Subject: Upright garment steamer

Hello,

We sell housewares to small clothes shops and to households, and our customers keep asking for an upright garment steamer: a floor-standing base, a steam head on a hose, and a hanger to hold the garment. Please design one for 200,000 units a year.

It should give at least 35 g of steam a minute, start within one minute and run for 25 minutes on one filling at full steam. Silk needs less steam than linen. It runs on 230 V from an earthed 16 A plug (CEE 7/7), but shares circuits, so it may draw no more than 10 A. Users fill it at a tap without moving the machine. Our water is hard, and they must be able to rinse out scale without tools.

In use, the top of the hanger should stand at least 1.3 m above the floor. Put away, everything must go under a worktop with 850 mm clear. The base may take 250 x 350 mm of floor, and the empty machine may weigh 4 kg. The hanger carries a 1.5 kg coat, and the pole must not slide down when someone presses on it with 50 N. With the coat on, the machine should not tip on a 10 degree slope. Trousers hang by the waistband, up to 8 mm thick when folded.

People will stand on the hose, drag the machine by it, let it boil dry and spill water on top. None of that may be dangerous. It must pass EN 60335-2-85.

We mould plastics and assemble; metal parts come from outside. We have no paint shop, and nobody solders on our line. Factory cost should stay under 30 dollars.

Regards,
Purchasing

**Design reasoning**

**What the brief comes down to**

- Turning tap water at 20 °C into steam takes about 2,590 J/g, so 35 g/min needs 1,510 W. The 10 A limit allows 2,300 W.
- 25 minutes at full steam needs over a litre of water.
- Loads: a 15 N coat plus a 50 N push down the pole, and about 54 N on the hose if someone lifts the full machine by it (up to 4 kg with ballast, plus 1.5 kg of water).
- Faults: blocked hose, dry boiler, water on top.

**Decisions**

1. **Boil a little water at a time.** Heating 1.5 L by 80 K takes 500 kJ, over four minutes at 2,000 W, so heating the whole tank fails the one-minute start. A separate boiler holds 126 mL, which takes 42 kJ, or 21 s. With the metal to warm as well, I expect it to boil after about 35 s. The cold hose and head then condense the first steam, which takes further time.

2. **2,000 W as two elements.** That draws 8.7 A. At 42 g/min the water takes 1,815 W, which leaves 185 W for losses. Rings of 1,200 and 800 W with a plain rotary switch give three steam levels. An electronic control would do the same for more money.

3. **Let the tank set the water level.** A pump or a float valve would also feed the boiler, but each adds cost and something for scale to jam. Here the tank stands mouth down. Water runs out until it covers the cap's air ports, then stops. The ports open 34.8 mm above the boiler's floor. This rules out stacking the tank over the boiler, because its mouth must be at the boiler's water level. So the tank stands at the back, the boiler in front and the pole between them.

4. **A tank valve that opens itself.** A pin in the seat lifts the cap's stem by 4 mm. The spring pushes back with at most 1.9 N, less than the 2.3 N that the empty tank weighs, so the tank always settles. Lifted out, it shuts.

5. **Use the feed as the pressure relief.** If the hose is blocked, steam pushes the boiler's water back through the seat into an open tray under the tank. The tray is 35 mm deep and holds about 0.5 L, four times the boiler's content. A check valve would shut this way out, so there is none. The tray is moulded in one with the shell and sealed to the seat, which keeps the water away from the mains parts. Walls 7.5 mm high stand round the holes for switch, lamp and pole, so a spill runs into the tray.

6. **Drain at the lowest point.** The feed falls 11 mm from boiler to seat. A spout with a 23 mm bore leads from the seat through the rear wall to a hand-tightened cap, and scale rinses out there.

7. **Protect against boiling dry.** The elements are cast into an aluminium plate that forms the boiler's floor. A thermostat that opens at 130 °C and a 240 °C fuse are screwed to it, in series with the live wire. The chamber above is glass-filled PPS, since it is bolted to that plate.

8. **Three tubes for the pole.** Under 850 mm, one sliding tube could travel about 490 mm, and the hanger's top would reach only 1.25 m. Two sliding tubes travel 400 and 362 mm. The tubes are 28, 22 and 16 mm aluminium with 1 mm walls and weigh about 0.26 kg; steel would add 0.5 kg and use up the mass allowance.

9. **Locks inside the tubes.** Clamps outside would stand out beside the garment. Each inner tube ends in a cone with a bolt. Twisting the tube draws a slit expander up the cone until its fingers grip the outer tube. A dry rubber ring keeps the expander from turning along. Cone and thread are greased; the bore must stay dry. Dents key the lower tube to the plinth and the middle tube to its sleeve, so the twist reaches the lock.

10. **Hanger, bar and clips.** The hanger swivels 90 degrees each way against an O-ring, so a push on a shoulder turns the hanger before it works a lock. Two sprung clips slide on a 6 mm bar, and their jaws swing 24 degrees at 27.5 mm from the pivot, which opens them about 11 mm.

11. **An open steam path.** The hose has a 16 mm bore, and the narrowest fitting 12.4 mm. Steam leaves through 25 holes in the middle of a stainless plate. Condensate gathers below them and runs back down the hose. The head rests in a notch on top of the hanger.

12. **Colour without paint.** Black and beige are separate mouldings, and the gloss comes from polished cavities.

**Making**

- Injection moulding: housings, tank, fittings, locks, hanger and head. Walls are mostly 2 to 2.5 mm, with draft and cored bosses. Slides form cross holes. Each feed barb's sealing cone is formed in one ring of steel, so no parting line crosses it.
- Flame-retardant PP or ABS for plinth, shell and deck, round the mains parts; glass-filled PBT for the head's shells.
- Hot-plate welding: tank to tank floor, both PP.
- Die casting round the elements, then drilling and tapping: heater plate.
- Pressing: heater cover and face plate. Die cutting: flat gaskets.
- Sawing and drilling: tubes, and the cross bar, which is plated. The tubes' beads are rolled and their dents pressed in after assembly.
- Coiling: valve and clip springs.
- Bought: elements, thermostat, fuse, switch, lamp, cord and plug, hose, tubes, clamps, O-rings, screws, bolts, pins and the printed label, and the ballast still to be added. Wires end in push-on or screwed terminals, and the fuse's plain leads are to be crimped on, so nothing is soldered.

**Assembly**

1. Fit wheels, cord and terminal strip to the plinth.
2. Screw cut-outs and earth to the casting; connect their wires and the elements', and lead them out through the cover; join casting, gasket, chamber and cover; leak test.
3. Join boiler and tank seat by the feed tube; screw both to the plinth.
4. Stick the label on the deck; fit switch, rim, deck, lamp and knob to the shell; wire up; screw the shell on from below; fit the drain cap. Weld the tank, add its grip and cap, and seat it.
5. Pin the hub on the top tube, slide the upper sleeve on from below, build the locks and pin them in their tubes. Nest the tubes with their sleeves, then roll beads and press dents. Seat the pole and screw it from below.
6. Fit bar, clips and hanger.
7. Build the head, park it and lock the hose into the deck.
8. Test earth, power and steam.

**Check against the brief**

| Target | Verdict |
|---|---|
| 35 g/min | 42 expected from a clean boiler; to be tested, with scale too |
| Steam in 1 min | not shown: about 35 s expected to boil; the time to warm hose and head is to be worked out, and the whole tested |
| 25 min a filling | met: 1.5 L lasts 32 min even at a loss-free 46 g/min |
| 10 A, earthed plug | met: 8.7 A, CEE 7/7 |
| Less steam for silk | met: 800, 1,200 and 2,000 W |
| Filled at a tap | met: the tank lifts out |
| Scale rinsed without tools | the cap turns by hand; how much scale leaves the boiler through the feed's 7 mm bore is to be tested |
| Hanger top at 1.3 m | met: 1,465 mm |
| Under 850 mm | met: 784 mm with the head parked |
| Base 250 x 350 mm | met: 221 x 317 mm with the drain cap; the parked hose hangs some 50 mm further back, off the floor |
| 4 kg empty | about 3.5 kg estimated, up to 4 kg with ballast; to be weighed |
| 1.5 kg coat, 50 N on the pole | hanger rated for only 20 N, but the push goes through it too, so its strength at 65 N is to be worked out; locks estimated to hold 160 N or more, 90 N if grease reaches the bore; to be tested |
| 10 degree slope | **missed** with the coat: estimated to hold with up to about 0.6 kg |
| 8 mm waistband | met: 11 mm |
| Blocked hose, hose pulled, dry boiler, spills | provided for; to be tested |
| EN 60335-2-85 | to be tested once the base is changed, as it too asks for stability at 10 degrees |
| No paint, no soldering | met |
| Metal parts from outside | met for casting, pressings, cut tubes and springs; rolling beads and pressing dents needs a station on the line |
| 200,000 a year | the processes suit it; cavities and cycle times are to be worked out |
| 30 dollars | not costed; parts, labour and tools must be added up before release; level feed, plain switch and stock seals serve it |

**Weak spots, all still open**

The changes to base and thermostat are not in the model yet: it still has the narrow base, without ballast, and the 130 °C thermostat in its original place.

- Tipping: the base is narrow and without ballast. Before release it must grow, wheels included, into the 29 mm of width and 33 mm of depth left, and carry ballast low down within the 0.5 kg left, until it stands on the slope with the 1.5 kg coat in every direction; if that falls short, the hanger must come down by up to the 165 mm it has to spare.
- Fully raised, the bare tubes overlap by only 40 mm, so the pole will sway somewhat; how far, with the coat on, must go into the tipping sum.
- A little over 0.1 mm of scale may make the thermostat cycle. A hotter one would risk blowing the fuse when the boiler runs dry. Hard water soon leaves that much, and steam could fall below 35 g/min, so the thermostat's temperature and place must be settled anew in trials with a scaled and a dry boiler; as no setting keeps pace with growing scale, the instructions must also say how often to dissolve it, with a descaler that spares aluminium.
- With the pole lowered, condensate gathers in the hanging hose until the head is lifted; some can gather with the pole raised too, since 1.5 m of hose then spans a rise of 1.05 m. Steam could then spit it out hot, so a label on the deck, beside the hose, and the instructions tell users to raise the pole before switching on, and to hold the head high and facing away until the hose has drained, both before they steam and whenever it gurgles. A warning doesn't remove the hazard: if trials show hot water leaving the plate, the head needs a water trap.
- The clip springs work close to their stress limit. Their fatigue life must be calculated; if it is too short, they need more coils.

design.py (build123d, millimetres) builds the pieces and their assembly, and ends with product, the parts list, where each made piece names the folder of its shop programs. Its other words: bodies: what moves as one, the first standing still; joins: how the copies of a body hold; joints: a tree, each at 0 in the pose drawn; after: joints that move first; holds_by: the pair that keeps a setting, or hand, or load; loose: taken away before the rest moves; stops: copies that meet at the end of a range; followers: pushed along until they touch; springs: their two ends; cables: drawn only; order: each copy with the way it comes from, and how far; show: about six seconds of the product at work; comes_out: pulls right out; slings: cloth or cord fast to two bodies; carries: the load of its use; yearly: how many are made in a year; spec: the ratings, loads, sizes and flows of such a product. Part 1 of 3:

FILE: design.py
"""Upright garment steamer: 230 V, 2000 W, gravity fed from a 1.5 L tank."""
from functools import cache
from math import cos, hypot, radians, sin, tan

from build123d import *


WALL, THIN = 2.5, 2.2  # large and small mouldings
GASKET, SQUEEZED = 1.5, 1.2  # solid silicone
SPONGE, SPONGE_SQUEEZED = 3, 2
BARB_L, GATE_FLAT = 5, 0.8  # from the tip of a hose tail to its crest, and the depth of a flat for a gate

# Base. Every level is a rounded rectangle that lies R outside the same four points; toward the top its corners are rounder.
CORNER_X, CORNER_Y = 46, 86
PLINTH_H, PLINTH_R, PLINTH_WALL = 36, (64.5, 62), 2.4
FLOOR_Z, SUMP_R = 8.5, 50
NOTCH_W, NOTCH_H = 90, 3.5
SHELL_R, SHELL_TOP, SHOULDER_Z, SHOULDER_IN, ROUNDER = 63, 251.5, 165, 12.5, 20
DISH_Z, DISH_R = 240, (32.6, 44.6)
RIM_TOP, RIM_R, RIM_SEAM = 254, 46.5, -2
DECK_TOP, DECK_W, DECK_Y, DECK_R = 255, 151, (-116, 58), 49
BOSS_D, BOSS_TOP = 49, 265
KNOB_Y, BOILER_Y, POLE_Y = -90, -41, 36
KNOB_Z, KNOB_H, KNOB_D, KNOB_PIP = 255.6, 12.4, (41, 35), 11
KNOB_STOPS, KNOB_KEY = (0, 60, 120, 180), (-11, 0)  # off, 800, 1200 and 2000 W
LAMP_Y, LAMP_Z, UPSTAND, REGULATOR_SCREWS = 3, DECK_TOP + 2, 7.5, [(x, KNOB_Y) for x in (-14, 14)]
CASE_POSTS, POST_TOP = [(-56, -82), (56, -82), (-40, 30), (40, 30)], 125
DECK_SCREWS = [(x, y) for x in (-60, 60) for y in (-55, 5)]
LABEL_AT, LABEL_SIZE, LABEL_T = (48, -30), (34, 60), 0.2
WHEEL_X, WHEEL_Y, WHEEL_D = 61.5, 131, 30
AXLE_X, AXLE_D, AXLE_L, AXLE_GROOVE = 49.7, 5, 27, 24.1
VENTS = [(x, BOILER_Y) for x in range(-24, 25, 8)]
CORD_X, CORD_Z, CORD_D = -36, 21, 7.2
STRIP_AT, STRIP_PITCH = (-22, -112, 16.5), 8

# Tank, valve and seat. The cap's air ports hold the water 35 mm over the boiler's floor; the steam of 2000 W presses it down by 13 to 17.
# The seat is sealed to an open tray under the tank, which takes all the boiler's 126 mL when the hose is blocked or the base is tilted on its wheels.
SHELF_Z, TRAY_Z, BAY_Y, TANK_Y, TANK_WALL = 132, 97, 58, 103, 2
GRIP_SCREWS, TANK_STUDS = [(s * x, y) for s in (-1, 1) for x, y in ((57, 72), (52.5, 104))], [(-67, 50), (67, 50)]
FINGER_Y, FINGER_SLOT, FINGER_WELL = 72, (84, 26), (90, 42, 30)
NECK_R, NECK_L, NECK_ROOT, THREAD_PITCH, THREAD_H = 20, 37, 20, 4, 0.9
CAP_Z = SHELF_Z - NECK_L - SQUEEZED
STEM_Z, STEM_D, VALVE_LIFT, SEAT_RING = CAP_Z - 14.3, 4.6, 4, 0.8
PORT_D, PORT_R, GUIDE_L = 6, 9.5, 10.3
SEAL_Z, SEAL_T, SEAL_D = CAP_Z + SEAT_RING + VALVE_LIFT, 3, (30, 3)
SPRING_D, SPRING_WIRE, SPRING_L = 10, 0.6, CAP_Z - STEM_Z - 4
CAP_GASKET_D = (41.2, 33.6)
SEAT_Z, SEAT_R, SEAT_PORT, SEAT_EARS = 40, 31, 12, [(-40, -18), (40, -18)]
SEAT_TOP, SEAT_SEAL_Z = TRAY_Z - WALL - 0.5, TRAY_Z - 7
DRAIN_Y, DRAIN_R, DRAIN_THREAD_H, DRAIN_MOUTH, DRAIN_L = 164.5, 14, 0.7, 1.6, 14

# Boiler
BOILER_Z, FLANGE_R, FLANGE_T, CASTING_T, BOILER_PORT = 57, 58, 4.2, 4, 6
BOILER_EARS = [(-68, 0), (68, 0)]
RING_SCREWS = [(52.5 * cos(radians(a)), 52.5 * sin(radians(a))) for a in range(15, 360, 60)]
HEATER_GASKET_D, HEATER_GASKET_T, HEATER_GROOVE = (96.6, 87.8), 2, 1.5
OUTER_RING, INNER_RING = (35.5, 38), (24.5, 54)  # radius and half the gap in degrees: 1200 W and 800 W, both 24 W/cm2
ELEMENT_D, ELEMENT_Z, ELEMENT_BEND, ELEMENT_LEG, ELEMENT_COVER = 8, -7.5, 13, 9, 2.8
THERMOSTAT_Y, FUSE_SCREW, EARTH_SCREW = 6, (0, -12), (0, -25)  # the thermostat lies by the inner ring, the fuse toward the rings' cool gap
THERMOSTAT_SCREWS = [(-12, THERMOSTAT_Y), (12, THERMOSTAT_Y)]
COVER_T, COVER_R, COVER_H, COVER_BEND, GROMMET_Z, GROMMET_HOLE = 0.6, 45.5, 40, 3, -27, 12
COVER_SLOTS, COVER_SLOT = [(x, y) for x in (-15, 15) for y in (-15, -5, 5, 15)], (20, 3)
FEED_ANGLE, FEED_X, FEED_BEND, FEED_D, FEED_BORE, CLEARANCE_HOLE = 45, 84, 35, (15, 10), 7.8, 4

# Hose, 1.5 m long
OUTLET_Z, NUT_Z, LUG_T, CUFF_H, HOSE_D = 279, 259.4, 2.6, 55, (22, 16)
FERRULE_T, FERRULE_L, STEAM_BORE, CUFF_FLANGE = 0.7, 11, 12.4, 15.6
HOSE_PATH = [(-10, -38, 373), (-28, -20, 410), (-50, 17, 435), (-72, 66, 439), (-79, 119, 415), (-64, 147, 366), (-35, 166, 316),
             (2, 174, 271), (41, 173, 229), (65, 174, 176), (67, 177, 115), (43, 189, 62), (-4, 202, 46), (-43, 203, 78), (-43, 209, 135),
             (-6, 209, 178), (45, 203, 196), (85, 189, 204), (110, 171, 220), (120, 156, 249), (105, 132, 303), (77, 96, 369),
             (48, 55, 431), (22, 16, 496), (7, -2, 535)]

# Pole: (diameter, foot, top) of each tube, lowered
TUBE_WALL = 1
LOWER, MIDDLE, UPPER = (28, 10, 507), (22, 66.5, 526.5), (16, 124, 598)
SLEEVE_H, SPIGOT_L, FOOT_H, BEAD_AT, BEAD_DEPTH = 19.5, 40, 16, 10, 0.7
DENT_DEPTH, DENT_FLANK, FOOT_DENT, SLEEVE_DENT = 1.3, 0.6, (-2, 6), (-31, -19)  # dents that key foot, socket and upper sleeve against turning
COLLAR_T, LOCK_PIN_Z, PIN_D, BOLT_Z, LOCK_TURN = 3, 12, 3, -15.5, 90
BOLTS = {8: (13, 5.3, 1.25, 25), 5: (8, 3.5, 0.8, 20)}  # ISO 4017: across flats, head, pitch, length
FINGERS_Z, DRAG_Z, DRAG_CORD = (-22, -6), -25.2, 2
LEAD_IN, LEAD_ANGLE, LEAD_EDGE = 0.5, 15, 0.2  # a tube's mouth for its drag ring, to ISO 3601-2: width, slope, radius of its edge
HOOK_Z, HOOK_RING, HOOK_REACH, HOOK_H, HOOK_W = 487.5, 18, 44.5, 58, 13.5

# Hanger, about the pole's axis at the height of the bar
BAR_Z, BAR_Y, BAR_D, BAR_L = 559, -15, 6, 340
END_CAP_X, END_CAP_L, END_CAP_D = 158, 16, 11
SHOULDER = [(52, 156), (56, 143.5), (62.5, 127.5), (69, 113.5), (79, 99), (95, 85), (126, 70.5), (164, 56.5), (185, 43), (197, 29.5),
            (203.5, 16), (207.5, 2), (211, -19), (213, -47), (214, -62)]
ARCH = [(179, -8), (177, 3), (170, 10), (142, 27), (109, 39), (85, 45), (51, 50), (0, 52)]
HANGER_Z, HANGER_T, HANGER_EDGE, CRADLE_Z = (-47, 143.5), 28, 12, 127
LEG_PANEL, LEG_SLOT = (192, 10), (-11, -1)
HUB_W, HUB_Z, HUB_NOSE, HUB_BELL = 55, (-7, 62), -13, 27.3
HUB_PIN_Z, HUB_PIN_Y, BAR_PIN_D, BAR_PIN_Y, SWIVEL = 3, (-8.2, 11.8), 2.5, (-23.4, -11.4), 90
BAR_PIN_BOSS, BAR_PIN_HOLE = 10, 2.55  # the bar's plating closes its hole to 2.5
CLIP_X, CLIP_W, CLIP_LIP, CLIP_OPEN, CLIP_TAILS = (-113, 119), 33.5, -27.5, 24, (20, 25.5)
COIL_R, COIL_WIRE, COIL_PITCH, COIL_LEG, COIL_SPREAD, COIL_TURNS, COIL_TOE = 4.1, 1.5, 1.6, 17.5, 13.5, 5, 6

# Head, about the pole's axis at the height of its steam inlet
HEAD_Z, FACE_Y, HANDLE_Y, HANDLE_END, THROAT_SLOPE = 713, 38, -42, -135, 2
THROAT_Z = BAR_Z + CRADLE_Z + THIN - HEAD_Z
TRIANGLE = [(0, 70), (11, 67.8), (20.5, 61.5), (42.5, 39.5), (66, 16), (72.5, 3), (70, -8), (58, -14.5), (34, -16.8), (22.5, -21), (19.3, -33)]
GRIP = [(0, 1), (0.3, 0.985), (0.55, 0.94), (0.8, 0.82), (0.93, 0.7), (0.98, 0.62), (1, 0.55), (1, 0.5), (1, 0.44), (1, 0.3), (1, 0)]
HEAD_ROWS = [(FACE_Y, 1, 19.3, 50), (26, 0.985, 15, 50), (17, 0.66, 18.4, 50), (9, 0.58, 18.4, 50), (-16, 0.22, 18.2, 46),
             (-38, 0, 18, 35), (-49, 0, 17.5, 24), (-59, 0, 7.5, 2), (-59.6, 0, 1, -14)]  # y, share of the triangle, grip's half width, its top
HEAD_STEPS = [0, 9, 18, 40, 63, 74, 83, 93, 109, 120, 137]  # run of a middle outline from point to point
HANDLE_SCREWS, HANDLE_GATE = [(-13.4, -88), (13.4, -88)], 14
CASE_T, PLATE_T, HEAD_TUBE_D, PIPE_D, PIPE_Y, ELBOW_L = 4, 1.5, (18, 15), 23.2, 4.5, 30
PARK_RIBS, PARK_RIB_Y = [(-29, 0, -13), (29, 0, -13)], 15.5
FACE_SCREWS = [(-58, 2), (58, 2), (0, 61)]
STEAM_HOLES, STEAM_HOLE = [(8 * k - 4 * (6 - row), 7 + 7 * row) for row in range(5) for k in range(7 - row)], 4.5

FLIP, TO_X, TO_Y, TO_FRONT = Rot(180, 0, 0), Rot(0, 90, 0), Rot(-90, 0, 0), Rot(90, 0, 0)  # turn +z to -z, +x, +y, -y


# ---- Features ----

def lean(depth, degrees=1):
    return abs(depth) * tan(radians(degrees))


def put(shape, *places):
    with Locations(*places or [(0, 0)]):
        add(shape)


def cut(shape, *places):
    with Locations(*places or [(0, 0)]):
        add(shape, mode=Mode.SUBTRACT)


def turned(*points):
    """An outline of (radius, z) revolved about z."""
    with BuildPart() as body:
        with BuildSketch(Plane.XZ):
            Polygon(*points, align=None)
        revolve()
    return body.part


def peg(d, z0, z1, draft=1):
    """A boss or hole that is d across at z0 and narrows toward z1."""
    return turned((0, z0), (d / 2, z0), (d / 2 - lean(z1 - z0, draft), z1), (0, z1))


def waisted(d, z0, waist, z1):
    """A hole that opens both ways from d at its waist, where two cores meet."""
    return turned((0, z0), (d / 2 + lean(waist - z0, 0.7), z0), (d / 2, waist), (d / 2 + lean(z1 - waist, 0.7), z1), (0, z1))


def socket(d, mouth, floor):
    """A drafted hole whose last 2.5 mm are d across."""
    land = floor + (2.5 if mouth > floor else -2.5)
    return turned((0, mouth), (d / 2 + lean(mouth - land, 0.6), mouth), (d / 2, land), (d / 2, floor), (0, floor))


def pilot(screw, mouth, floor, share=0.8):
    """The hole for a tapping screw: that share of its diameter halfway down, 0.85 in glass-filled resin."""
    return peg(share * screw + lean(floor - mouth, 0.6), mouth, floor, 0.6)


def ring(outer, inner, height):
    return turned((inner / 2, 0), (outer / 2, 0), (outer / 2, height), (inner / 2, height))


def across(*points, width=500):
    """A side outline of (y, z) drawn out along x."""
    with BuildPart() as body:
        with BuildSketch(Plane.YZ):
            Polygon(*points, align=None)
        extrude(amount=width / 2, both=True)
    return body.part


def block(x, y, z0, z1, radius=0, draft=1):
    """A pad or pocket that is x by y at z0 and narrows toward z1."""
    with BuildPart() as body:
        for z, less in ((z0, 0), (z1, lean(z1 - z0, draft))):
            with BuildSketch(Plane.XY.offset(z)):
                RectangleRounded(x - 2 * less, y - 2 * less, radius - less) if radius else Rectangle(x - 2 * less, y - 2 * less)
        loft(ruled=True)
    return body.part


def barb(bore, root, tip):
    """A tail for a hose of that bore; a clamp or ferrule lies behind its crest."""
    r = bore / 2
    return turned((0, root), (r + 0.1, root), (r + 0.1, tip - BARB_L), (r + 0.5, tip - BARB_L), (r - 0.2, tip), (0, tip))


def gate_flat(r, z0, z1):
    """A flat on the +x side of a round of radius r, which keeps the gate's scar clear of the bore round it."""
    return Pos(r, 0) * block(2 * GATE_FLAT, 2 * r, z0, z1, draft=0)


def beaded(r, z0, z1, heights, depth=BEAD_DEPTH):
    """A round that is necked in at some heights."""
    necks = [p for z in heights for p in ((r, z - 2), (r - depth, z - 0.7), (r - depth, z + 0.7), (r, z + 2))]
    return turned((0, z0), (r, z0), *necks, (r, z1), (0, z1))


def dents(r, heights, grow=0, depth=DENT_DEPTH):
    """Two lengthwise dents in a round of radius r, front and back, between two heights."""
    low, high = heights
    dent = block(4.5 + 2 * grow, high - low + 2 * grow, r + 1, r - depth, draft=30)
    return [Pos(0, 0, (low + high) / 2) * side * dent for side in (TO_Y, TO_FRONT)]


def shoulder(z):
    return min(max(z - SHOULDER_Z, 0) / (SHELL_TOP - SHOULDER_Z), 1)


def levels(*rows, ruled=True):
    """The base's plan lofted through rows of (z, R): straight, or as the curved barrel."""
    with BuildPart() as body:
        for z, r in rows:
            with BuildSketch(Plane.XY.offset(z)):
                RectangleRounded(2 * (CORNER_X + r), 2 * (CORNER_Y + r), r + ROUNDER * ((z > SHOULDER_Z) if ruled else shoulder(z) ** 2.5))
        loft(ruled=ruled)
    return body.part


def inset(points, by):
    """A clockwise outline moved inward."""
    ways = [(b[0] - a[0], b[1] - a[1]) for a, b in zip(points[:1] + points, points[1:] + points[-1:])]
    return [(x + by * dz / hypot(dx, dz), z - by * dx / hypot(dx, dz)) for (x, z), (dx, dz) in zip(points, ways)]


def hose(path, outer, inner):
    with BuildPart() as body:
        with BuildSketch(Plane(path @ 0, z_dir=path % 0)):
            Circle(outer / 2)
            Circle(inner / 2, mode=Mode.SUBTRACT)
        sweep(path=path)
    return body.part


# ---- Base ----

WHEELS = [(s * WHEEL_X, WHEEL_Y) for s in (-1, 1)]
EAR_POSTS = [(x, BOILER_Y, BOILER_Z) for x, _ in BOILER_EARS] + [(x, TANK_Y + y, SEAT_Z + SEAT_PORT - FLANGE_T) for x, y in SEAT_EARS]
DRAIN = Pos(0, DRAIN_Y, SEAT_Z + SEAT_PORT) * TO_FRONT
STRIP_SCREWS = [(STRIP_AT[0], STRIP_AT[1] + s * STRIP_PITCH / 2) for s in (-1, 1)]
AXLES = [Pos(s * AXLE_X, WHEEL_Y, WHEEL_D / 2) * Rot(0, s * 90, 0) for s in (-1, 1)]
CORD_INLET = Pos(CORD_X, CORNER_Y + SUMP_R + PLINTH_WALL, CORD_Z) * TO_Y


def sump(wall):
    with BuildPart() as room:
        add(levels((FLOOR_Z - wall, SUMP_R + wall - lean(wall)), (PLINTH_H + 5, SUMP_R + wall + lean(PLINTH_H + 5 - FLOOR_Z))))
        bay = 60 + 2 * (PLINTH_WALL - wall)  # a corner is left free for each wheel
        cut(block(bay, bay, 0, PLINTH_H + 6), *[(s * (WHEEL_X + 20.6), WHEEL_Y + 11) for s in (-1, 1)])
    return room.part


def skirt_notches():
    with BuildPart() as notches:
        put(block(NOTCH_W + 6, 40, -1, NOTCH_H, draft=45), (0, -CORNER_Y - PLINTH_R[0]))
        add(across((WHEEL_Y - 25, -1), (WHEEL_Y + 29, -1), (WHEEL_Y + 29, 10)))  # room to tilt on the wheels
        put(block(18.4, 20, -1, WHEEL_D - 2), *[(x, y + 17) for x, y in WHEELS])
    return notches.part - levels((FLOOR_Z - PLINTH_WALL - 1, SUMP_R + 5), (PLINTH_H, SUMP_R + 6))


def axle_core():
    return turned((0, -2), (AXLE_D / 2 + 0.1, -2), (AXLE_D / 2 + 0.1, AXLE_L), (AXLE_D / 2 + 1.1, 100), (0, 100))


def cord_core():
    with BuildPart() as core:
        add(peg(12.7, 0, -6, 0))  # strain relief's hole, 12.7 x 11.4
        Box(20, 11.4, 20, mode=Mode.INTERSECT)
        add(peg(19, 60, 0))
    return core.part


def make_plinth():
    low, high = PLINTH_R
    with BuildPart() as plinth:
        add(levels((0, low), (PLINTH_H, high)))
        cut(levels((-1, low - PLINTH_WALL), (PLINTH_H - PLINTH_WALL, high - PLINTH_WALL + 0.2)) - sump(PLINTH_WALL))
        for s in (-1, 1):  # the axles' outer bearings
            add(Pos(s * (WHEEL_X + 10.7), WHEEL_Y) * block(3, 42, PLINTH_H - 1, 8, draft=0.6) & levels((0, low - 1), (PLINTH_H, high - 1)))
        cut(sump(0))
        cut(skirt_notches())
        spigot = SHELL_R - WALL - 1.3  # ribs that locate the shell
        put(block(2, 120, PLINTH_H, PLINTH_H + 3), *[(s * (CORNER_X + spigot), 0) for s in (-1, 1)])
        put(block(70, 2, PLINTH_H, PLINTH_H + 3), *[(0, s * (CORNER_Y + spigot)) for s in (-1, 1)])
        put(block(36, 2.2, PLINTH_H, PLINTH_H + 11), (0, CORNER_Y + spigot))  # saddle that closes the shell's notch under the drain
        cut(peg(2 * DRAIN_R + 0.3, 0, 30, 0), DRAIN)
        put(peg(18, FLOOR_Z, POST_TOP), *CASE_POSTS)
        cut(peg(13.6, 0, POST_TOP - WALL) + peg(4.6, 0, POST_TOP, 0), *CASE_POSTS)
        for x, y, top in EAR_POSTS:
            put(peg(10.5, FLOOR_Z, top), (x, y))
            cut(peg(6.6, 0, top - 15) + pilot(3.5, top, top - 13), (x, y))
        put(peg(5.4, FLOOR_Z, STRIP_AT[2]) - pilot(2.2, STRIP_AT[2], FLOOR_Z), *STRIP_SCREWS)
        put(peg(LOWER[0] + 8, FLOOR_Z, POST_TOP, 0.6), (0, POLE_Y))  # with the shell's duct it walls the pole off from the wires
        cut(socket(LOWER[0] + 0.35, POST_TOP, LOWER[1]) + peg(4.6, 0, LOWER[1], 0), (0, POLE_Y))
        for key in dents(LOWER[0] / 2 + 0.15, FOOT_DENT, -0.15):  # enter the tube's dents
            put(key & peg(LOWER[0] + 3, -1, FOOT_H, 0), (0, POLE_Y, LOWER[1]))
        cut(block(3, 40, 0, FLOOR_Z + 1, draft=0), *VENTS)
        cut(axle_core(), *AXLES)
        cut(cord_core(), CORD_INLET)
    return plinth.part


def barrel_radius(z, wall=0):
    slope = 4.5 * SHOULDER_IN * shoulder(z) ** 3.5 / (SHELL_TOP - SHOULDER_Z)
    return SHELL_R - lean(z - PLINTH_H, 0.8) - SHOULDER_IN * shoulder(z) ** 4.5 - wall * hypot(1, slope)


@cache
def barrel(wall):
    """The form that shell and tank share, with the dish in its top."""
    low, high = PLINTH_H - wall, SHELL_TOP - 1.6 * wall
    heights = [low + (high - low) * k / 17 for k in range(18)]
    with BuildPart() as body:
        add(levels(*[(z, barrel_radius(z, wall)) for z in heights], ruled=False))
        cut(levels((DISH_Z - wall, DISH_R[0] + 0.4 * wall), (SHELL_TOP + 1, DISH_R[1] + 1 + 1.4 * wall)))
    return body.part


def bay(wall):
    """Room for the tank and the tray under it."""
    return across((BAY_Y - wall, TRAY_Z - wall), (200, TRAY_Z - wall), (200, 300), (BAY_Y - wall - lean(300 - TRAY_Z, 0.7), 300))


def tray_rim():
    """The shell's wall stands on round the tray, and carries the tank."""
    r = barrel_radius(SHELF_Z) - THIN
    return levels((TRAY_Z - 1, 80), (SHELF_Z, 80)) - levels((TRAY_Z - 2, r - lean(SHELF_Z - TRAY_Z, 0.8)), (SHELF_Z + 1, r))


def drain_notch():
    r, low = DRAIN_R + 0.5, PLINTH_H - SEAT_Z - SEAT_PORT - 1
    with BuildPart() as notch:
        with BuildSketch():
            Polygon((-r - 0.6, low), (r + 0.6, low), (r - 0.3, r), (0.3 - r, r), align=None)
            fillet(vertices().group_by(Axis.Y)[-1], r - 1)
        extrude(amount=24)
    return DRAIN * notch.part


UPSTANDS = [(LOWER[0] + 0.35, (0, POLE_Y)), (12, (0, LAMP_Y))]
SHELL_HOLES = [*UPSTANDS, (10, (0, KNOB_Y)), *[(4.3, p) for p in REGULATOR_SCREWS], *[(3.2, p) for p in DECK_SCREWS]]
OUTLET_SEAL_Z = DISH_Z + UPSTAND - 3.25

def make_shell():
    under, dam, tray = DISH_Z - WALL, DISH_Z + UPSTAND, TRAY_Z - WALL
    with BuildPart() as shell:
        add(barrel(0) - (bay(0) - tray_rim()))
        cut(barrel(WALL) - bay(WALL))
        put(turned((0, under), (8, under), (6.3, POST_TOP + 18), (5, POST_TOP + 15), (4.7, POST_TOP), (0, POST_TOP)), *CASE_POSTS)
        cut(peg(11.4, DISH_Z, POST_TOP + 19) + pilot(4.2, POST_TOP, POST_TOP + 15), *CASE_POSTS)
        duct = block(36.8, 76.8, under, POST_TOP + 0.5, 18, 0.55) - block(32.2, 72.2, POST_TOP, under, 15.7, 0.55)
        add(Pos(0, POLE_Y + 20) * duct - bay(WALL / 2))  # round the pole
        # Under the tray a socket for the seat's O-ring, on it four ribs that lead the tank's cap in
        put(turned((31.4, tray), (35.7, tray), (35.5, tray - 11), (34.5, tray - 11), (33.4, tray - 9), (33.3, tray - 2.5), (31.5, tray - 2.5)), (0, TANK_Y))
        lead = turned((25.2, TRAY_Z), (25.4, TRAY_Z + 7), (29, TRAY_Z + 15), (31, TRAY_Z + 15), (31.5, TRAY_Z))
        put(lead & Pos(0, 28) * block(2, 10, TRAY_Z, TRAY_Z + 15), *[Pos(0, TANK_Y) * Rot(0, 0, a) for a in range(45, 360, 90)])
        cut(peg(49.8, tray, TRAY_Z, 0), (0, TANK_Y))
        cut(drain_notch())
        # Studs pass through the grip's arms and keep the tank upright
        put(turned((0, DISH_Z), (3.5, DISH_Z), (3.4, DISH_Z + 5.5), (2, DISH_Z + 9), (0, DISH_Z + 9)), *TANK_STUDS)
        cut(peg(3.2, under, DISH_Z + 6), *TANK_STUDS)
        # Water on the dish runs off into the tray: walls stand round the open holes, and the boiler's neck is sealed
        for d, place in UPSTANDS:
            put(peg(d + 4.4, DISH_Z, dam) - peg(d + 1, dam, DISH_Z), place)
        put(block(43, 17, DISH_Z, dam, 8) - block(39.6, 13.6, dam, DISH_Z, 6.3), (0, KNOB_Y))
        put(peg(32.6, DISH_Z, dam), (0, BOILER_Y))
        cut(turned((0, under), (15, under), (14.15, under + 1.5), (14.05, dam - 2), (13, dam - 2), (13, dam), (0, dam)), (0, BOILER_Y))
        for d, place in SHELL_HOLES:
            cut(peg(d, under, DISH_Z, 0), place)
    return shell.part


def rim_dish():
    low, high = DISH_R[0] - 0.3, DISH_R[1] - 0.3
    with BuildPart() as dish:
        add(levels((DISH_Z, low), (SHELL_TOP, high)))
        add(levels((SHELL_TOP, RIM_R + 0.5), (RIM_TOP - 1, RIM_R + 0.48), (RIM_TOP, RIM_R - 0.5)))
        cut(levels((DISH_Z + 2, low - 0.9), (RIM_TOP, high - 0.5)))
    return dish.part


def deck_body(wall):
    with BuildPart() as body:
        put(block(DECK_W - 2 * wall, DECK_Y[1] - DECK_Y[0] - 2 * wall, DISH_Z + 2 - wall, DECK_TOP - wall, DECK_R - wall, 3), (0, sum(DECK_Y) / 2))
        fillet(body.edges().group_by(Axis.Z)[-1], 6 - wall)
        put(peg(BOSS_D - 2 * wall, DECK_TOP - wall, BOSS_TOP - wall, 4), (0, BOILER_Y))
        fillet(body.edges().group_by(Axis.Z)[-1], 1)
    return body.part


def make_front_rim():
    with BuildPart() as rim:
        add(rim_dish())
        cut(levels((DISH_Z - 1, DISH_R[0] - 7.5), (RIM_TOP, DISH_R[0] - 7)))
        split(bisect_by=Plane.XZ.offset(-RIM_SEAM))
    return rim.part


def make_tank_grip():
    with BuildPart() as grip:
        add(rim_dish())
        split(bisect_by=Plane.XZ.offset(-RIM_SEAM - 0.4), keep=Keep.BOTTOM)
        cut(block(DECK_W + 1, 2 * DECK_Y[1] + 1, DISH_Z + 3, DISH_Z - 1, DECK_R + 0.5))
        (wide, deep), slot = FINGER_SLOT, (0, FINGER_Y + FINGER_SLOT[1] / 2)
        put(block(wide + 6, deep + 6, DISH_Z + 2, DISH_Z + 8, 11) - block(wide + 0.6, deep + 0.6, DISH_Z + 9, DISH_Z, 8.3), slot)  # stiffening collar
        cut(block(wide, deep, DISH_Z + 3, DISH_Z - 1, 8), slot)  # the fingers go in here and curl under the lip behind it
        cut(peg(3.2, DISH_Z, DISH_Z + 2, 0), *GRIP_SCREWS)
        cut(peg(8, DISH_Z, DISH_Z + 2, 0), *TANK_STUDS)
    return grip.part


def make_deck():
    under = BOSS_TOP - THIN
    with BuildPart() as deck:
        add(deck_body(0))
        cut(deck_body(THIN))
        put(peg(6.6, DECK_TOP - THIN, DISH_Z) - pilot(2.9, DISH_Z, DISH_Z + 12), *DECK_SCREWS)
        put(peg(17, DECK_TOP, DECK_TOP + 6) - peg(13.6, DECK_TOP + 6, DECK_TOP), (0, KNOB_Y))  # knob and lamp stand over any water
        put(peg(14, DECK_TOP, LAMP_Z), (0, LAMP_Y))
        for d, y, top in ((13, KNOB_Y, DECK_TOP), (10.2, LAMP_Y, LAMP_Z), (LOWER[0] + 1, POLE_Y, DECK_TOP)):
            cut(waisted(d, DECK_TOP - THIN, DECK_TOP - THIN / 2, top), (0, y))
        cut(peg(36.8, under, BOSS_TOP, 0) + block(9, 42, under, BOSS_TOP, draft=0), (0, BOILER_Y))  # twist lock
        for s in (-1, 1):
            put(block(3.2, 2, under, under - 4), (s * 19.9, BOILER_Y + s * 5))  # its stops
            put(peg(2.8, under, under - 4), (s * 21.1, BOILER_Y - s * 5.4))  # detents that the nut springs past
        cut(block(3, 1, DECK_TOP, DECK_TOP - 0.5), *[Pos(0, KNOB_Y) * Rot(0, 0, -a) * Pos(22.5, 0) for a in KNOB_STOPS])  # a tick for each setting
    return deck.part


def make_knob():
    low, high = KNOB_D[0] / 2, KNOB_D[1] / 2
    with BuildPart() as knob:
        add(turned((0, KNOB_H + 3), (KNOB_PIP / 2, KNOB_H + 3), (KNOB_PIP / 2, KNOB_H), (high, KNOB_H), (low, 1.2), (low, 0), (low - 2, 0),
                   (high - 1.5, KNOB_H - 2), (5.3, KNOB_H - 2), (5, -8), (0, -8)))
        cut(socket(5.96, -8, 5) - across((1.75, -9), (1.6, 2.5), (1.6, 6), (5, 6), (5, -9)))  # for a 6 mm shaft with a flat, 4.6 across
        cut(block(14, 1.9, -8, 8, draft=0.6))  # a steel ring draws the slit hub onto the shaft
        cut(peg(4, 5, KNOB_H + 1), (0, -0.6))
        put(peg(2.4, KNOB_H, KNOB_H + 1.2), KNOB_KEY)  # sets the cap's pointer
    return knob.part


def make_knob_cap():
    with BuildPart() as cap:
        add(peg(KNOB_D[1] + 3, 0, 3, 3))
        fillet(cap.edges().group_by(Axis.Z)[-1], 1.5)
        put(block(6, 4, 0, 2.5, 1.5), (KNOB_D[1] / 2 + 1, 0))  # pointer
        cut(peg(KNOB_PIP + 0.15, 0, 3, 0))
        cut(peg(2.6, 0, 1.4), KNOB_KEY)
    return cap.part


def make_wheel():
    r = WHEEL_D / 2
    half = [(0, 8.6), (4.8, 8.6), (5, 1.2), (r - 2.6, 1.2), (r - 2.4, 7), (r - 1, 7), (r - 0.15, 6)]
    with BuildPart() as wheel:
        add(turned(*half, (r, 0), *[(x, -z) for x, z in half[::-1]]))
        cut(waisted(AXLE_D + 0.25, -8.6, 0, 8.6))
    return wheel.part


# ---- Tank, valve and seat ----

def tank_body(wall):
    front = BAY_Y + 0.8 + wall
    with BuildPart() as body:
        add(barrel(wall))
        add(across((front, SHELF_Z - wall), (200, SHELF_Z - wall), (200, 300), (front + lean(300 - SHELF_Z, 0.7), 300)), mode=Mode.INTERSECT)
        wide, deep, low = FINGER_WELL
        cut(block(wide + 2 * wall, deep + 2 * wall, RIM_TOP, DISH_Z - low - wall, 10 + wall), (0, FINGER_Y - 0.3 + deep / 2))
    return body.part


def make_tank():
    with BuildPart() as tank:
        add(tank_body(0))
        split(bisect_by=Plane.XY.offset(SHELF_Z + THIN))
        cut(tank_body(TANK_WALL))
        put(peg(6.6, DISH_Z - TANK_WALL, DISH_Z - 11), *GRIP_SCREWS)
        cut(pilot(2.9, DISH_Z, DISH_Z - 9), *GRIP_SCREWS)
    return tank.part


def tank_plan(less):
    r = barrel_radius(SHELF_Z + THIN) - less
    with BuildSketch() as plan:
        RectangleRounded(2 * (CORNER_X + r), 2 * (CORNER_Y + r), r)
        split(bisect_by=Plane.XZ.offset(-BAY_Y - 0.8 - less), keep=Keep.BOTTOM)
    return plan.sketch.moved(Pos(0, -TANK_Y))


def thread(root, crest, z):
    """One and a half turns of a shallow bottle thread."""
    sunk, flank = root + (root - crest) / 2, crest + (root - crest) / 10
    with BuildPart() as bead:
        with BuildSketch(Plane.XZ):
            Polygon((sunk, z - 1.3), (flank, z - 0.45), (crest, z), (flank, z + 0.45), (sunk, z + 1.3), align=None)
        sweep(path=Edge.make_helix(THREAD_PITCH, 1.5 * THREAD_PITCH, root, (0, 0, z)), is_frenet=True)
    return bead.part


def make_tank_floor():
    root, bore = NECK_R + THREAD_H + 0.3, NECK_R - THIN
    with BuildPart() as floor:
        extrude(tank_plan(0), THIN, (0, 0, 1))
        extrude(tank_plan(TANK_WALL + 0.2) - tank_plan(TANK_WALL + 1.8), THIN + 2.5, (0, 0, 1))  # locates the weld
        put(turned((0, 0), (root + 0.4, 0), (root, -NECK_ROOT), (NECK_R, -NECK_ROOT - 1.5), (NECK_R, -NECK_L), (0, -NECK_L)), Rot(0, 0, 90))
        add(thread(NECK_R, NECK_R + THREAD_H, 3.5 - NECK_L))
        cut(turned((0, THIN), (root - 1.8, THIN), (root - THIN, 1 - NECK_ROOT), (bore, -NECK_ROOT - 0.5), (bore + 0.2, -NECK_L), (0, -NECK_L)))
    return floor.part


def make_tank_cap():
    bore = NECK_R + THREAD_H + 0.2
    with BuildPart() as cap:
        put(turned((0, 0), (12.7, 0), (13, SEAT_RING), (13.8, SEAT_RING), (14.1, 0), (bore - 0.05, 0), (bore + 0.15, 15), (23.3, 15), (23, -2),
                   (4.2, -2), (4, -GUIDE_L), (0, -GUIDE_L)), Rot(0, 0, 100))
        add(thread(bore, bore - THREAD_H, SQUEEZED + 4.85))
        put(peg(2, 15, 0), *PolarLocations(23.1, 12))  # grip ribs
        put(peg(PORT_D + 2.2, -2, -GUIDE_L), *PolarLocations(PORT_R, 2))  # water falls through the two long ports, air rises through the short ones
        cut(waisted(PORT_D, -GUIDE_L, -1, 0), *PolarLocations(PORT_R, 4))
        cut(waisted(STEM_D + 0.3, -GUIDE_L, -1, 0))
    return cap.part


def make_valve_stem():
    r, neck, seal = STEM_D / 2, SEAL_D[1] / 2 + 0.15, SEAL_Z - STEM_Z  # the seal is stretched onto the neck
    with BuildPart() as stem:
        add(turned((0, 0), (6.5, 0), (6.5, 2), (r, 2), (r, seal), (neck, seal), (neck, seal + SEAL_T), (r + 0.1, seal + SEAL_T),
                   (r + 0.1, seal + SEAL_T + 1), (1.2, seal + SEAL_T + 4), (0, seal + SEAL_T + 4)))
    return stem.part


def make_valve_seal():
    return ring(*SEAL_D, SEAL_T)


def make_valve_spring():
    return ring(SPRING_D, SPRING_D - 2 * SPRING_WIRE, SPRING_L)


def make_cap_gasket():
    return ring(*CAP_GASKET_D, GASKET)


BOILER_FEED = Pos(0, 0, BOILER_PORT) * Rot(0, 0, FEED_ANGLE) * TO_X
SEAT_FEED = Pos(0, 0, SEAT_PORT) * TO_X
SEAT_DRAIN = Pos(0, -TANK_Y, -SEAT_Z) * DRAIN
BOILER_BARB, SEAT_BARB = (36, 73), (29, 48)


def barb_core(root, tip):
    return peg(FEED_BORE, tip + 1, root - 4, 0.55)


def barb_slide(root, tip):
    """It forms the bore, and the barb's cone up to its crest in one ring: no parting line crosses where the tube seals."""
    return barb_core(root, tip) + peg(FEED_D[0] + 3, tip - BARB_L, 160, 0)


def drain_core():
    return peg(2 * DRAIN_R - 4.6, 0, DRAIN_Y - TANK_Y - 22, 0.6)


def ears(places):
    return Pos(0, places[1][1]) * block(2 * places[1][0] + 14, 16, FLANGE_T, 0, 7)


def make_tank_seat():
    """The feed's low point: scale settles here and is rinsed out through the spout at the back."""
    top, seal, pin = SEAT_TOP - SEAT_Z, SEAT_SEAL_Z - SEAT_Z, STEM_Z - SEAT_Z
    with BuildPart() as seat:
        add(turned((0, -THIN), (SEAT_R + 0.2, -THIN), (SEAT_R + 0.5, SEAT_PORT), (SEAT_R, seal + 1.5), (SEAT_R - 0.8, top), (0, top)))
        put(block(3.8, 2, SEAT_PORT, seal - 1.9, draft=0.6), *PolarLocations(SEAT_R + 0.5, 12, 15))  # ribs that carry the O-ring and centre the seat
        put(ears(SEAT_EARS), (0, 0, SEAT_PORT - FLANGE_T))
        put(barb(FEED_D[1], *SEAT_BARB), SEAT_FEED)
        put(peg(2 * DRAIN_R, DRAIN_MOUTH, DRAIN_Y - TANK_Y - 24, 0), SEAT_DRAIN * Rot(0, 0, 90))
        put(thread(DRAIN_R, DRAIN_R + DRAIN_THREAD_H, DRAIN_MOUTH + 2.5), SEAT_DRAIN)
        cut(peg(2 * SEAT_R - 4, top, 0, 0.75))
        add(peg(12, 0, pin))  # lifts the valve
        cut(peg(7.8, -THIN, pin - 2))
        cut(barb_core(*SEAT_BARB), SEAT_FEED)
        cut(drain_core(), SEAT_DRAIN)
        cut(peg(CLEARANCE_HOLE, SEAT_PORT, SEAT_PORT - FLANGE_T), *SEAT_EARS)
    return seat.part


def make_drain_plug():
    """A screw cap. Its inner ring holds the O-ring and stops on the spout's mouth."""
    bore = DRAIN_R + DRAIN_THREAD_H + 0.2
    with BuildPart() as plug:
        put(turned((0, 0), (10.4, 0), (10.6, DRAIN_MOUTH), (12.1, DRAIN_MOUTH), (12.1, 0), (bore - 0.05, 0), (bore + 0.15, DRAIN_L), (bore + 2.2, DRAIN_L),
                   (bore + 1.9, -THIN), (0, -THIN)), Rot(0, 0, 100))
        add(thread(bore, bore - DRAIN_THREAD_H, DRAIN_MOUTH + 3.8))
        put(peg(2, DRAIN_L, 0), *PolarLocations(bore + 2, 12))  # grip ribs
    return plug.part


def make_feed_tube():
    """It falls from the boiler to the seat, so that the boiler drains, and is empty before steam can blow back."""
    seat = Pos(0, TANK_Y - BOILER_Y, SEAT_Z - BOILER_Z) * SEAT_FEED
    stops = ((BOILER_FEED, BOILER_BARB[1] - 12), (BOILER_FEED, FEED_X / cos(radians(FEED_ANGLE))), (seat, FEED_X), (seat, SEAT_BARB[1] - 12))
    with BuildLine() as path:
        FilletPolyline(*[(port * Pos(0, 0, out)).position for port, out in stops], radius=FEED_BEND)
    return hose(path.wire(), *FEED_D)


# ---- Boiler ----

def make_steam_chamber():
    top = OUTLET_Z - BOILER_Z
    with BuildPart() as chamber:
        add(turned((0, 0), (FLANGE_R - 0.05, 0), (FLANGE_R, FLANGE_T), (44.5, FLANGE_T), (44.4, 6.3), (33.7, 14.3), (32.2, 105), (14.5, 136), (12.6, 143), (11.6, top), (0, top)))
        add(ears(BOILER_EARS))
        put(peg(8, FLANGE_T, 15), *RING_SCREWS)
        put(barb(FEED_D[1], *BOILER_BARB), BOILER_FEED)
        put(Pos(50, 0) * block(20, FEED_D[1] + 0.6, FLANGE_T, BOILER_PORT) & peg(2 * FLANGE_R - 0.4, 0, 10, 0), Rot(0, 0, FEED_ANGLE))  # bed of the barb
        cut(turned((0, 0), (42, 0), (41.9, 5), (31.2, 13), (29.7, 104.2), (12.2, 135), (10.1, 142.5), (9, top - 19), (9.2, top - 1.5), (9.8, top), (0, top)))
        cut(barb_core(*BOILER_BARB), BOILER_FEED)
        cut(pilot(3.5, 0, 12.5, 0.85), *RING_SCREWS)
        cut(peg(CLEARANCE_HOLE, FLANGE_T, 0), *BOILER_EARS)
    return chamber.part


RINGS = (OUTER_RING, INNER_RING)
LEG_END = ELEMENT_Z - ELEMENT_BEND - ELEMENT_LEG
TAPPED = [(p, 3, 7.5) for p in (*THERMOSTAT_SCREWS, FUSE_SCREW)] + [(EARTH_SCREW, 4, 8)]  # place, thread, depth drilled


def element_end(loop, side):
    """Where an element's ring ends, which way it runs there, and where its leg comes down."""
    r, gap = loop[0], radians(loop[1])
    end, way = Vector(side * r * sin(gap), -r * cos(gap), ELEMENT_Z), Vector(-side * cos(gap), -sin(gap))
    return end, way, end + way * ELEMENT_BEND - Vector(0, 0, ELEMENT_BEND)


def element_legs(loop):
    return [tuple(element_end(loop, side)[2])[:2] for side in (-1, 1)]


@cache
def make_element(loop):
    """Its cold pins reach halfway round the bends."""
    ends = [element_end(loop, side) for side in (-1, 1)]
    with BuildPart() as element:
        with BuildLine():
            ThreePointArc(ends[0][0], (0, loop[0], ELEMENT_Z), ends[1][0])
            for end, way, leg in ends:
                TangentArc(end, leg, tangent=way)
                Line(leg, leg - Vector(0, 0, ELEMENT_LEG))
        with BuildSketch(Plane((*element_legs(loop)[0], LEG_END))):
            Circle(ELEMENT_D / 2)
        sweep()
        put(block(6.3, 0.8, LEG_END, LEG_END - 8, draft=0), *element_legs(loop))  # 6.3 x 0.8 tabs
    return element.part


def casting_body():
    half = ELEMENT_D / 2 + ELEMENT_COVER
    inner, outer, low = INNER_RING[0] - half, OUTER_RING[0] + half, ELEMENT_Z - half
    with BuildPart() as body:
        with BuildSketch(Plane.YZ) as bead:
            Polygon((inner - 0.2, -3), (inner + 0.4, low), (outer - 0.4, low), (outer + 0.2, -3), align=None)
            fillet(bead.vertices().group_by(Axis.Y)[0], half - 0.8)
        revolve()
        cut(block(26, 50, low - 1, 0, draft=3), (0, -outer + 10))
        for loop in RINGS:  # bosses round the bends and legs
            for _, way, leg in (element_end(loop, side) for side in (-1, 1)):
                put(block(2 * half + 5, 2 * half, -3, leg.Z - 1.5, half - 0.1, 2.5), Location(Plane((leg.X, leg.Y, 0), x_dir=way, z_dir=(0, 0, 1))) * Pos(-2.5, 0))
        add(turned((0, 0), (41.3, 0), (41.5, -HEATER_GROOVE), (48.9, -HEATER_GROOVE), (49.1, 0), (FLANGE_R, 0), (FLANGE_R - 0.2, -CASTING_T), (0, -CASTING_T)))
        for place, size, depth in TAPPED:
            put(peg(size + 4, 0, depth - 0.5, 4), place)
        cut(peg(CLEARANCE_HOLE + 0.6, -CASTING_T, 0, 4.5), *RING_SCREWS)
        cut(block(30, 4, -CASTING_T, 0, draft=1.5), (0, FLANGE_R + 0.4))  # flat where the gate is trimmed
    return body.part


def make_heater_casting():
    with BuildPart() as casting:
        add(casting_body())
        for loop in RINGS:
            cut(make_element(loop))
        for place, size, depth in TAPPED:
            core, end = 0.415 * size, depth - CASTING_T
            cut(turned((0, -CASTING_T), (size / 2, -CASTING_T), (size / 2, end - 1.2), (core, end - 1.2), (core, end), (0, end + 0.6 * core)), place)
    return casting.part


def make_heater_gasket():
    return ring(*HEATER_GASKET_D, HEATER_GASKET_T)


def cover_form(less):
    """What lies above the cover's underside, or with less = COVER_T above its top side."""
    with BuildPart() as form:
        with BuildSketch(Plane.XZ) as side:
            Polygon((0, less - COVER_H), (COVER_R - less, less - COVER_H), (COVER_R - less, less - COVER_T), (90, less - COVER_T), (90, 20), (0, 20), align=None)
            foot, lip = side.vertices().filter_by_position(Axis.X, 10, 70).sort_by(Axis.Y)
            fillet(foot, COVER_BEND + COVER_T - less)
            fillet(side.vertices().sort_by_distance(lip.center())[0], COVER_BEND + less)
        revolve()
    return form.part


def make_heater_cover():
    with BuildPart() as cover:
        add(cover_form(0) - cover_form(COVER_T))
        add(peg(2 * FLANGE_R, 1, -50, 0), mode=Mode.INTERSECT)
        cut(peg(CLEARANCE_HOLE, 1, -2, 0), *RING_SCREWS)
        with BuildSketch(Plane.XY.offset(-COVER_H)):
            with Locations(*COVER_SLOTS):
                SlotOverall(*COVER_SLOT)
        extrude(amount=COVER_T, mode=Mode.SUBTRACT)
        cut(peg(GROMMET_HOLE, COVER_R - 5, COVER_R + 5, 0), Pos(0, 0, GROMMET_Z) * TO_FRONT)
    return cover.part


# ---- Hose ----

def make_hose_spigot():
    with BuildPart() as spigot:
        add(turned((0, -17), (8.3, -17), (8.9, -15.5), (8.9, -11), (7.5, -11), (7.5, -8.2), (8.9, -8.2), (8.9, 0), (CUFF_FLANGE, 0), (CUFF_FLANGE, THIN), (0, THIN)))
        cut(gate_flat(CUFF_FLANGE, 0, THIN))
        add(barb(HOSE_D[1], THIN, 20))
        cut(waisted(STEAM_BORE, -17, 0, 20))
    return spigot.part

def make_hose_cuff():
    with BuildPart() as cuff:
        add(turned((12.3, 0), (CUFF_FLANGE, 0), (CUFF_FLANGE, THIN), (14.4, THIN), (13.7, CUFF_H), (11.6, CUFF_H)))
        cut(gate_flat(CUFF_FLANGE, 0, THIN))
    return cuff.part


NUT_LIP = OUTLET_Z + 2 * THIN - NUT_Z


def make_hose_nut():
    with BuildPart() as nut:
        add(turned((0, 0), (18.2, 0), (17.8, NUT_LIP + 1.7), (17, NUT_LIP + 2.5), (0, NUT_LIP + 2.5)))
        add(block(44, 8, 0, LUG_T, draft=0) & peg(41.4, 0, 5, 0))  # lugs, 0.8 clear under the deck
        cut(peg(32.4, 0, NUT_LIP, 0.8) + peg(29.4, 0, NUT_LIP + 3, 0))
    return nut.part


def make_hose():
    start, end = Vector(0, BOILER_Y, OUTLET_Z + THIN + FERRULE_T), Vector(0, POLE_Y + HANDLE_Y, HEAD_Z + HANDLE_END - 4 - FERRULE_T)
    with BuildLine() as path:
        Spline(*[start + (0, 0, z) for z in range(0, 57, 14)], *HOSE_PATH, *[end - (0, 0, z) for z in (16, 8, 0)], tangents=((0, 0, 1), (0, 0, 1)))
    return hose(path.wire(), *HOSE_D)


# ---- Pole ----

HUB_PIN = BAR_Z + HUB_PIN_Z - UPPER[1]


def mouths(tube):
    """The ends that have a lead-in, as (z, way out): a top takes a dry drag ring, the middle tube's foot the lower cone."""
    top, foot = (tube[2] - tube[1], 1), (0, -1)
    return {LOWER: [top], MIDDLE: [top, foot], UPPER: []}[tube]


def pole_tube(tube, pins, rolled):
    """Beads are rolled in and dents pressed in after assembly, onto the sleeve and the foot."""
    d, length = tube[0], tube[2] - tube[1]
    beads = {LOWER: [BEAD_AT, length - BEAD_AT], MIDDLE: [length - BEAD_AT]}[tube] if rolled else []
    outside, inside = (beaded(d / 2 - wall, 0, length, beads) for wall in (0, TUBE_WALL))
    if rolled:
        heights = FOOT_DENT if tube is LOWER else [length + z for z in SLEEVE_DENT]
        outside, inside = outside - dents(d / 2, heights), inside - dents(d / 2 - TUBE_WALL, heights, DENT_FLANK)
    with BuildPart() as pole:
        add(outside)
        cut(inside)
        for z, out in mouths(tube):
            cut(peg(d - 2 * (TUBE_WALL - LEAD_IN), z, z - out * 2 * LEAD_IN / tan(radians(LEAD_ANGLE)), LEAD_ANGLE))
            fillet(pole.faces().sort_by(Axis((0, 0, 0), (0, 0, out)))[-1].inner_wires()[0].edges(), LEAD_EDGE)
        for z in pins:
            cut(peg(PIN_D, -d, d, 0), Pos(0, 0, z) * TO_Y)
    return pole.part


def make_lower_tube():
    return pole_tube(LOWER, [], True)


def make_middle_tube():
    return pole_tube(MIDDLE, [LOCK_PIN_Z], True)


def make_upper_tube():
    return pole_tube(UPPER, [LOCK_PIN_Z, HUB_PIN], False)


def tube_plug(tube, z0, z1, bead):
    bore = tube[0] / 2 - TUBE_WALL
    return beaded(bore - 0.15, z0, z1, [bead], BEAD_DEPTH - 0.15)


def make_pole_foot():  # the middle tube's lock lands on its boss
    with BuildPart() as foot:
        add(tube_plug(LOWER, 0, FOOT_H, BEAD_AT))
        cut(dents(LOWER[0] / 2 - TUBE_WALL, FOOT_DENT, DENT_FLANK))
        cut(gate_flat(LOWER[0] / 2 - TUBE_WALL - 0.15, 0, FOOT_H))
        cut(peg(LOWER[0] - 7, FOOT_H, WALL))
        add(peg(9.6, WALL, FOOT_H))
        cut(pilot(4.2, 0, FOOT_H))
    return foot.part


def sleeve_windows(outer):
    """The upper sleeve is the middle tube's grip; the tube's dents sit in these."""
    return dents(outer[0] / 2 - TUBE_WALL, SLEEVE_DENT, DENT_FLANK, 2.5)


def make_sleeve(outer, inner):
    r = outer[0] / 2 + 0.3
    with BuildPart() as sleeve:  # the spigot is the stop of the travel
        add(turned((0, SLEEVE_H), (r - 1, SLEEVE_H), (r - 0.25, SLEEVE_H - 0.8), (r, 0), (0, 0)))
        add(tube_plug(outer, -SPIGOT_L, 0, -BEAD_AT))
        cut(waisted(inner[0] + 0.3, -SPIGOT_L, 0, SLEEVE_H))
        if outer is MIDDLE:
            cut(sleeve_windows(outer))
    return sleeve.part


def cone_radius(outer, z):
    return outer[0] / 2 - TUBE_WALL - 2 - lean(z + COLLAR_T, 6)


def cone_body(outer, inner, bolt):
    head = BOLTS[bolt][1]
    collar, seat = outer[0] / 2 - TUBE_WALL - 0.25, inner[0] / 2 - TUBE_WALL - 0.2
    with BuildPart() as cone:
        add(turned((0, 20), (seat - 0.22, 20), (seat, 0), (collar, 0), (collar, -COLLAR_T), (cone_radius(outer, -COLLAR_T), -COLLAR_T), (cone_radius(outer, -19), -19), (0, -19)))
        cut(gate_flat(collar, 0, -COLLAR_T))
        cut(peg(2 * seat - 4.6, 20, BOLT_Z + head + 2, 0.6))
        cut(peg(PIN_D, -20, 20, 0), Pos(0, 0, LOCK_PIN_Z) * TO_Y)
    return cone.part


def make_lock_cone(outer, inner, bolt):  # moulded round the bolt's head
    """Cone and thread get a thin film of stiff PTFE grease, so that the cone turns in the fingers before they slip in the tube."""
    return cone_body(outer, inner, bolt) - Pos(0, 0, BOLT_Z) * make_bolt(bolt)


def nut_end(bolt):
    return BOLT_Z - BOLTS[bolt][3] + 2.5


def expander_body(outer, bolt):
    """Four fingers on a nut. A soft O-ring in its groove, squeezed by 11%, drags in the tube, so that the nut stands while the bolt turns.
    The ring, the outside of the fingers and the tube's bore stay dry: their friction holds the height."""
    r, hub, (root, top) = outer[0] / 2 - TUBE_WALL, bolt / 2 + 2.2, FINGERS_Z
    land, groove, low = r - 0.5, r - 0.89 * DRAG_CORD, DRAG_Z - 3.3
    with BuildPart() as expander:
        add(turned((cone_radius(outer, top), top), (r + 0.02, top), (r + 0.02, top - 5), (land, root), (land, DRAG_Z + 1.3), (groove, DRAG_Z + 1.3),
                   (groove, DRAG_Z - 1.3), (land, DRAG_Z - 1.3), (land, low), (groove - 1.4, low), (groove - 1.5, root - 2.4), (hub + 0.1, root - 2.4),
                   (hub - 0.1, nut_end(bolt)), (0, nut_end(bolt)), (0, root), (cone_radius(outer, root), root)))
        cut(block(40, 2.6, top, root), Rot(0, 0, 45), Rot(0, 0, -45))  # slits between the fingers
    return expander.part


def make_expander(outer, bolt):
    return expander_body(outer, bolt) - peg(bolt, nut_end(bolt), FINGERS_Z[0], 0)


HOOK_RIB = LOWER[2] - BEAD_AT - HOOK_Z


def hook_outline(less):
    reach, upright = HOOK_REACH - less, HOOK_REACH - HOOK_W + less
    with BuildSketch(Plane.XZ) as side:
        root = -LOWER[0] / 2 + 3 if less < 1 else -LOWER[0] / 2 - 4
        Polygon((root, 0.5 + less), (root, HOOK_RING - 0.5 - less), (-upright, HOOK_RING - 0.5 - less), (-upright, HOOK_H - less), (-reach, HOOK_H - less), (-reach, 0.5 + less), align=None)
        fillet(side.vertices().sort_by_distance((-upright, HOOK_RING, 0))[0], 9 + less)
        fillet(side.vertices().sort_by_distance((-upright, HOOK_H, 0))[0], 6 - less)
    return side.sketch


def make_hook():
    with BuildPart() as hook:
        add(peg(LOWER[0] + 3, 0, HOOK_RING, 0))
        extrude(hook_outline(0), 4, both=True, taper=1.5)
        extrude(Pos(0, 4) * hook_outline(2), 6, (0, -1, 0), taper=1.5, mode=Mode.SUBTRACT)  # cored from behind
        cut(beaded(LOWER[0] / 2 - 0.04, 0, HOOK_RING, [HOOK_RIB], 0.4))  # its rib snaps into the tube's bead
    return hook.part


# ---- Hanger ----

def cradle(wall):
    with BuildPart() as notch:
        with BuildSketch(Plane.XZ):
            Polygon((-20.5 - 0.7 * wall, -wall), (20.5 + 0.7 * wall, -wall), (28.5 + wall, 24), (-28.5 - wall, 24), align=None)
        extrude(amount=30, both=True)
    return Pos(0, 0, CRADLE_Z) * Rot(THROAT_SLOPE, 0, 0) * notch.part


def hanger_half_thickness(z):
    return HANGER_T / 2 + lean(HANGER_Z[1] - z, 1.5)


@cache
def hanger_body(wall):
    edge = inset(SHOULDER, wall)
    top, low = hanger_half_thickness(HANGER_Z[1]) - wall - lean(30, 1.5), hanger_half_thickness(-80) - wall
    with BuildPart() as body:
        with BuildSketch(Plane.XZ):
            with BuildLine():
                right = Spline(*edge)
                mirror(right, Plane.YZ)
                for x, z in (edge[0], edge[-1]):
                    Line((-x, z), (x, z))
            make_face()
        extrude(amount=30, both=True)
        add(across((-low, -80), (low, -80), (top, HANGER_Z[1] + 30), (-top, HANGER_Z[1] + 30)), mode=Mode.INTERSECT)
        fillet(body.edges().filter_by(lambda e: e.bounding_box().size.Z > 100), HANGER_EDGE - wall)
        add(block(500, 60, HANGER_Z[0] - wall, HANGER_Z[1] - wall, draft=0), mode=Mode.INTERSECT)
        cut(cradle(wall))
    return body.part


def hub_front_view(grow):
    with BuildPart() as body:
        with BuildSketch(Plane.XZ) as front:
            low, high = HUB_W / 2 + 0.5 + grow, HUB_W / 2 - 0.7 + grow
            Polygon((-low, HUB_Z[0] - abs(grow)), (low, HUB_Z[0] - abs(grow)), (high, HUB_Z[1] + grow), (-high, HUB_Z[1] + grow), align=None)
            fillet(front.vertices().group_by(Axis.Y)[-1], 13 + grow)
        extrude(amount=30, both=True)
    return body.part
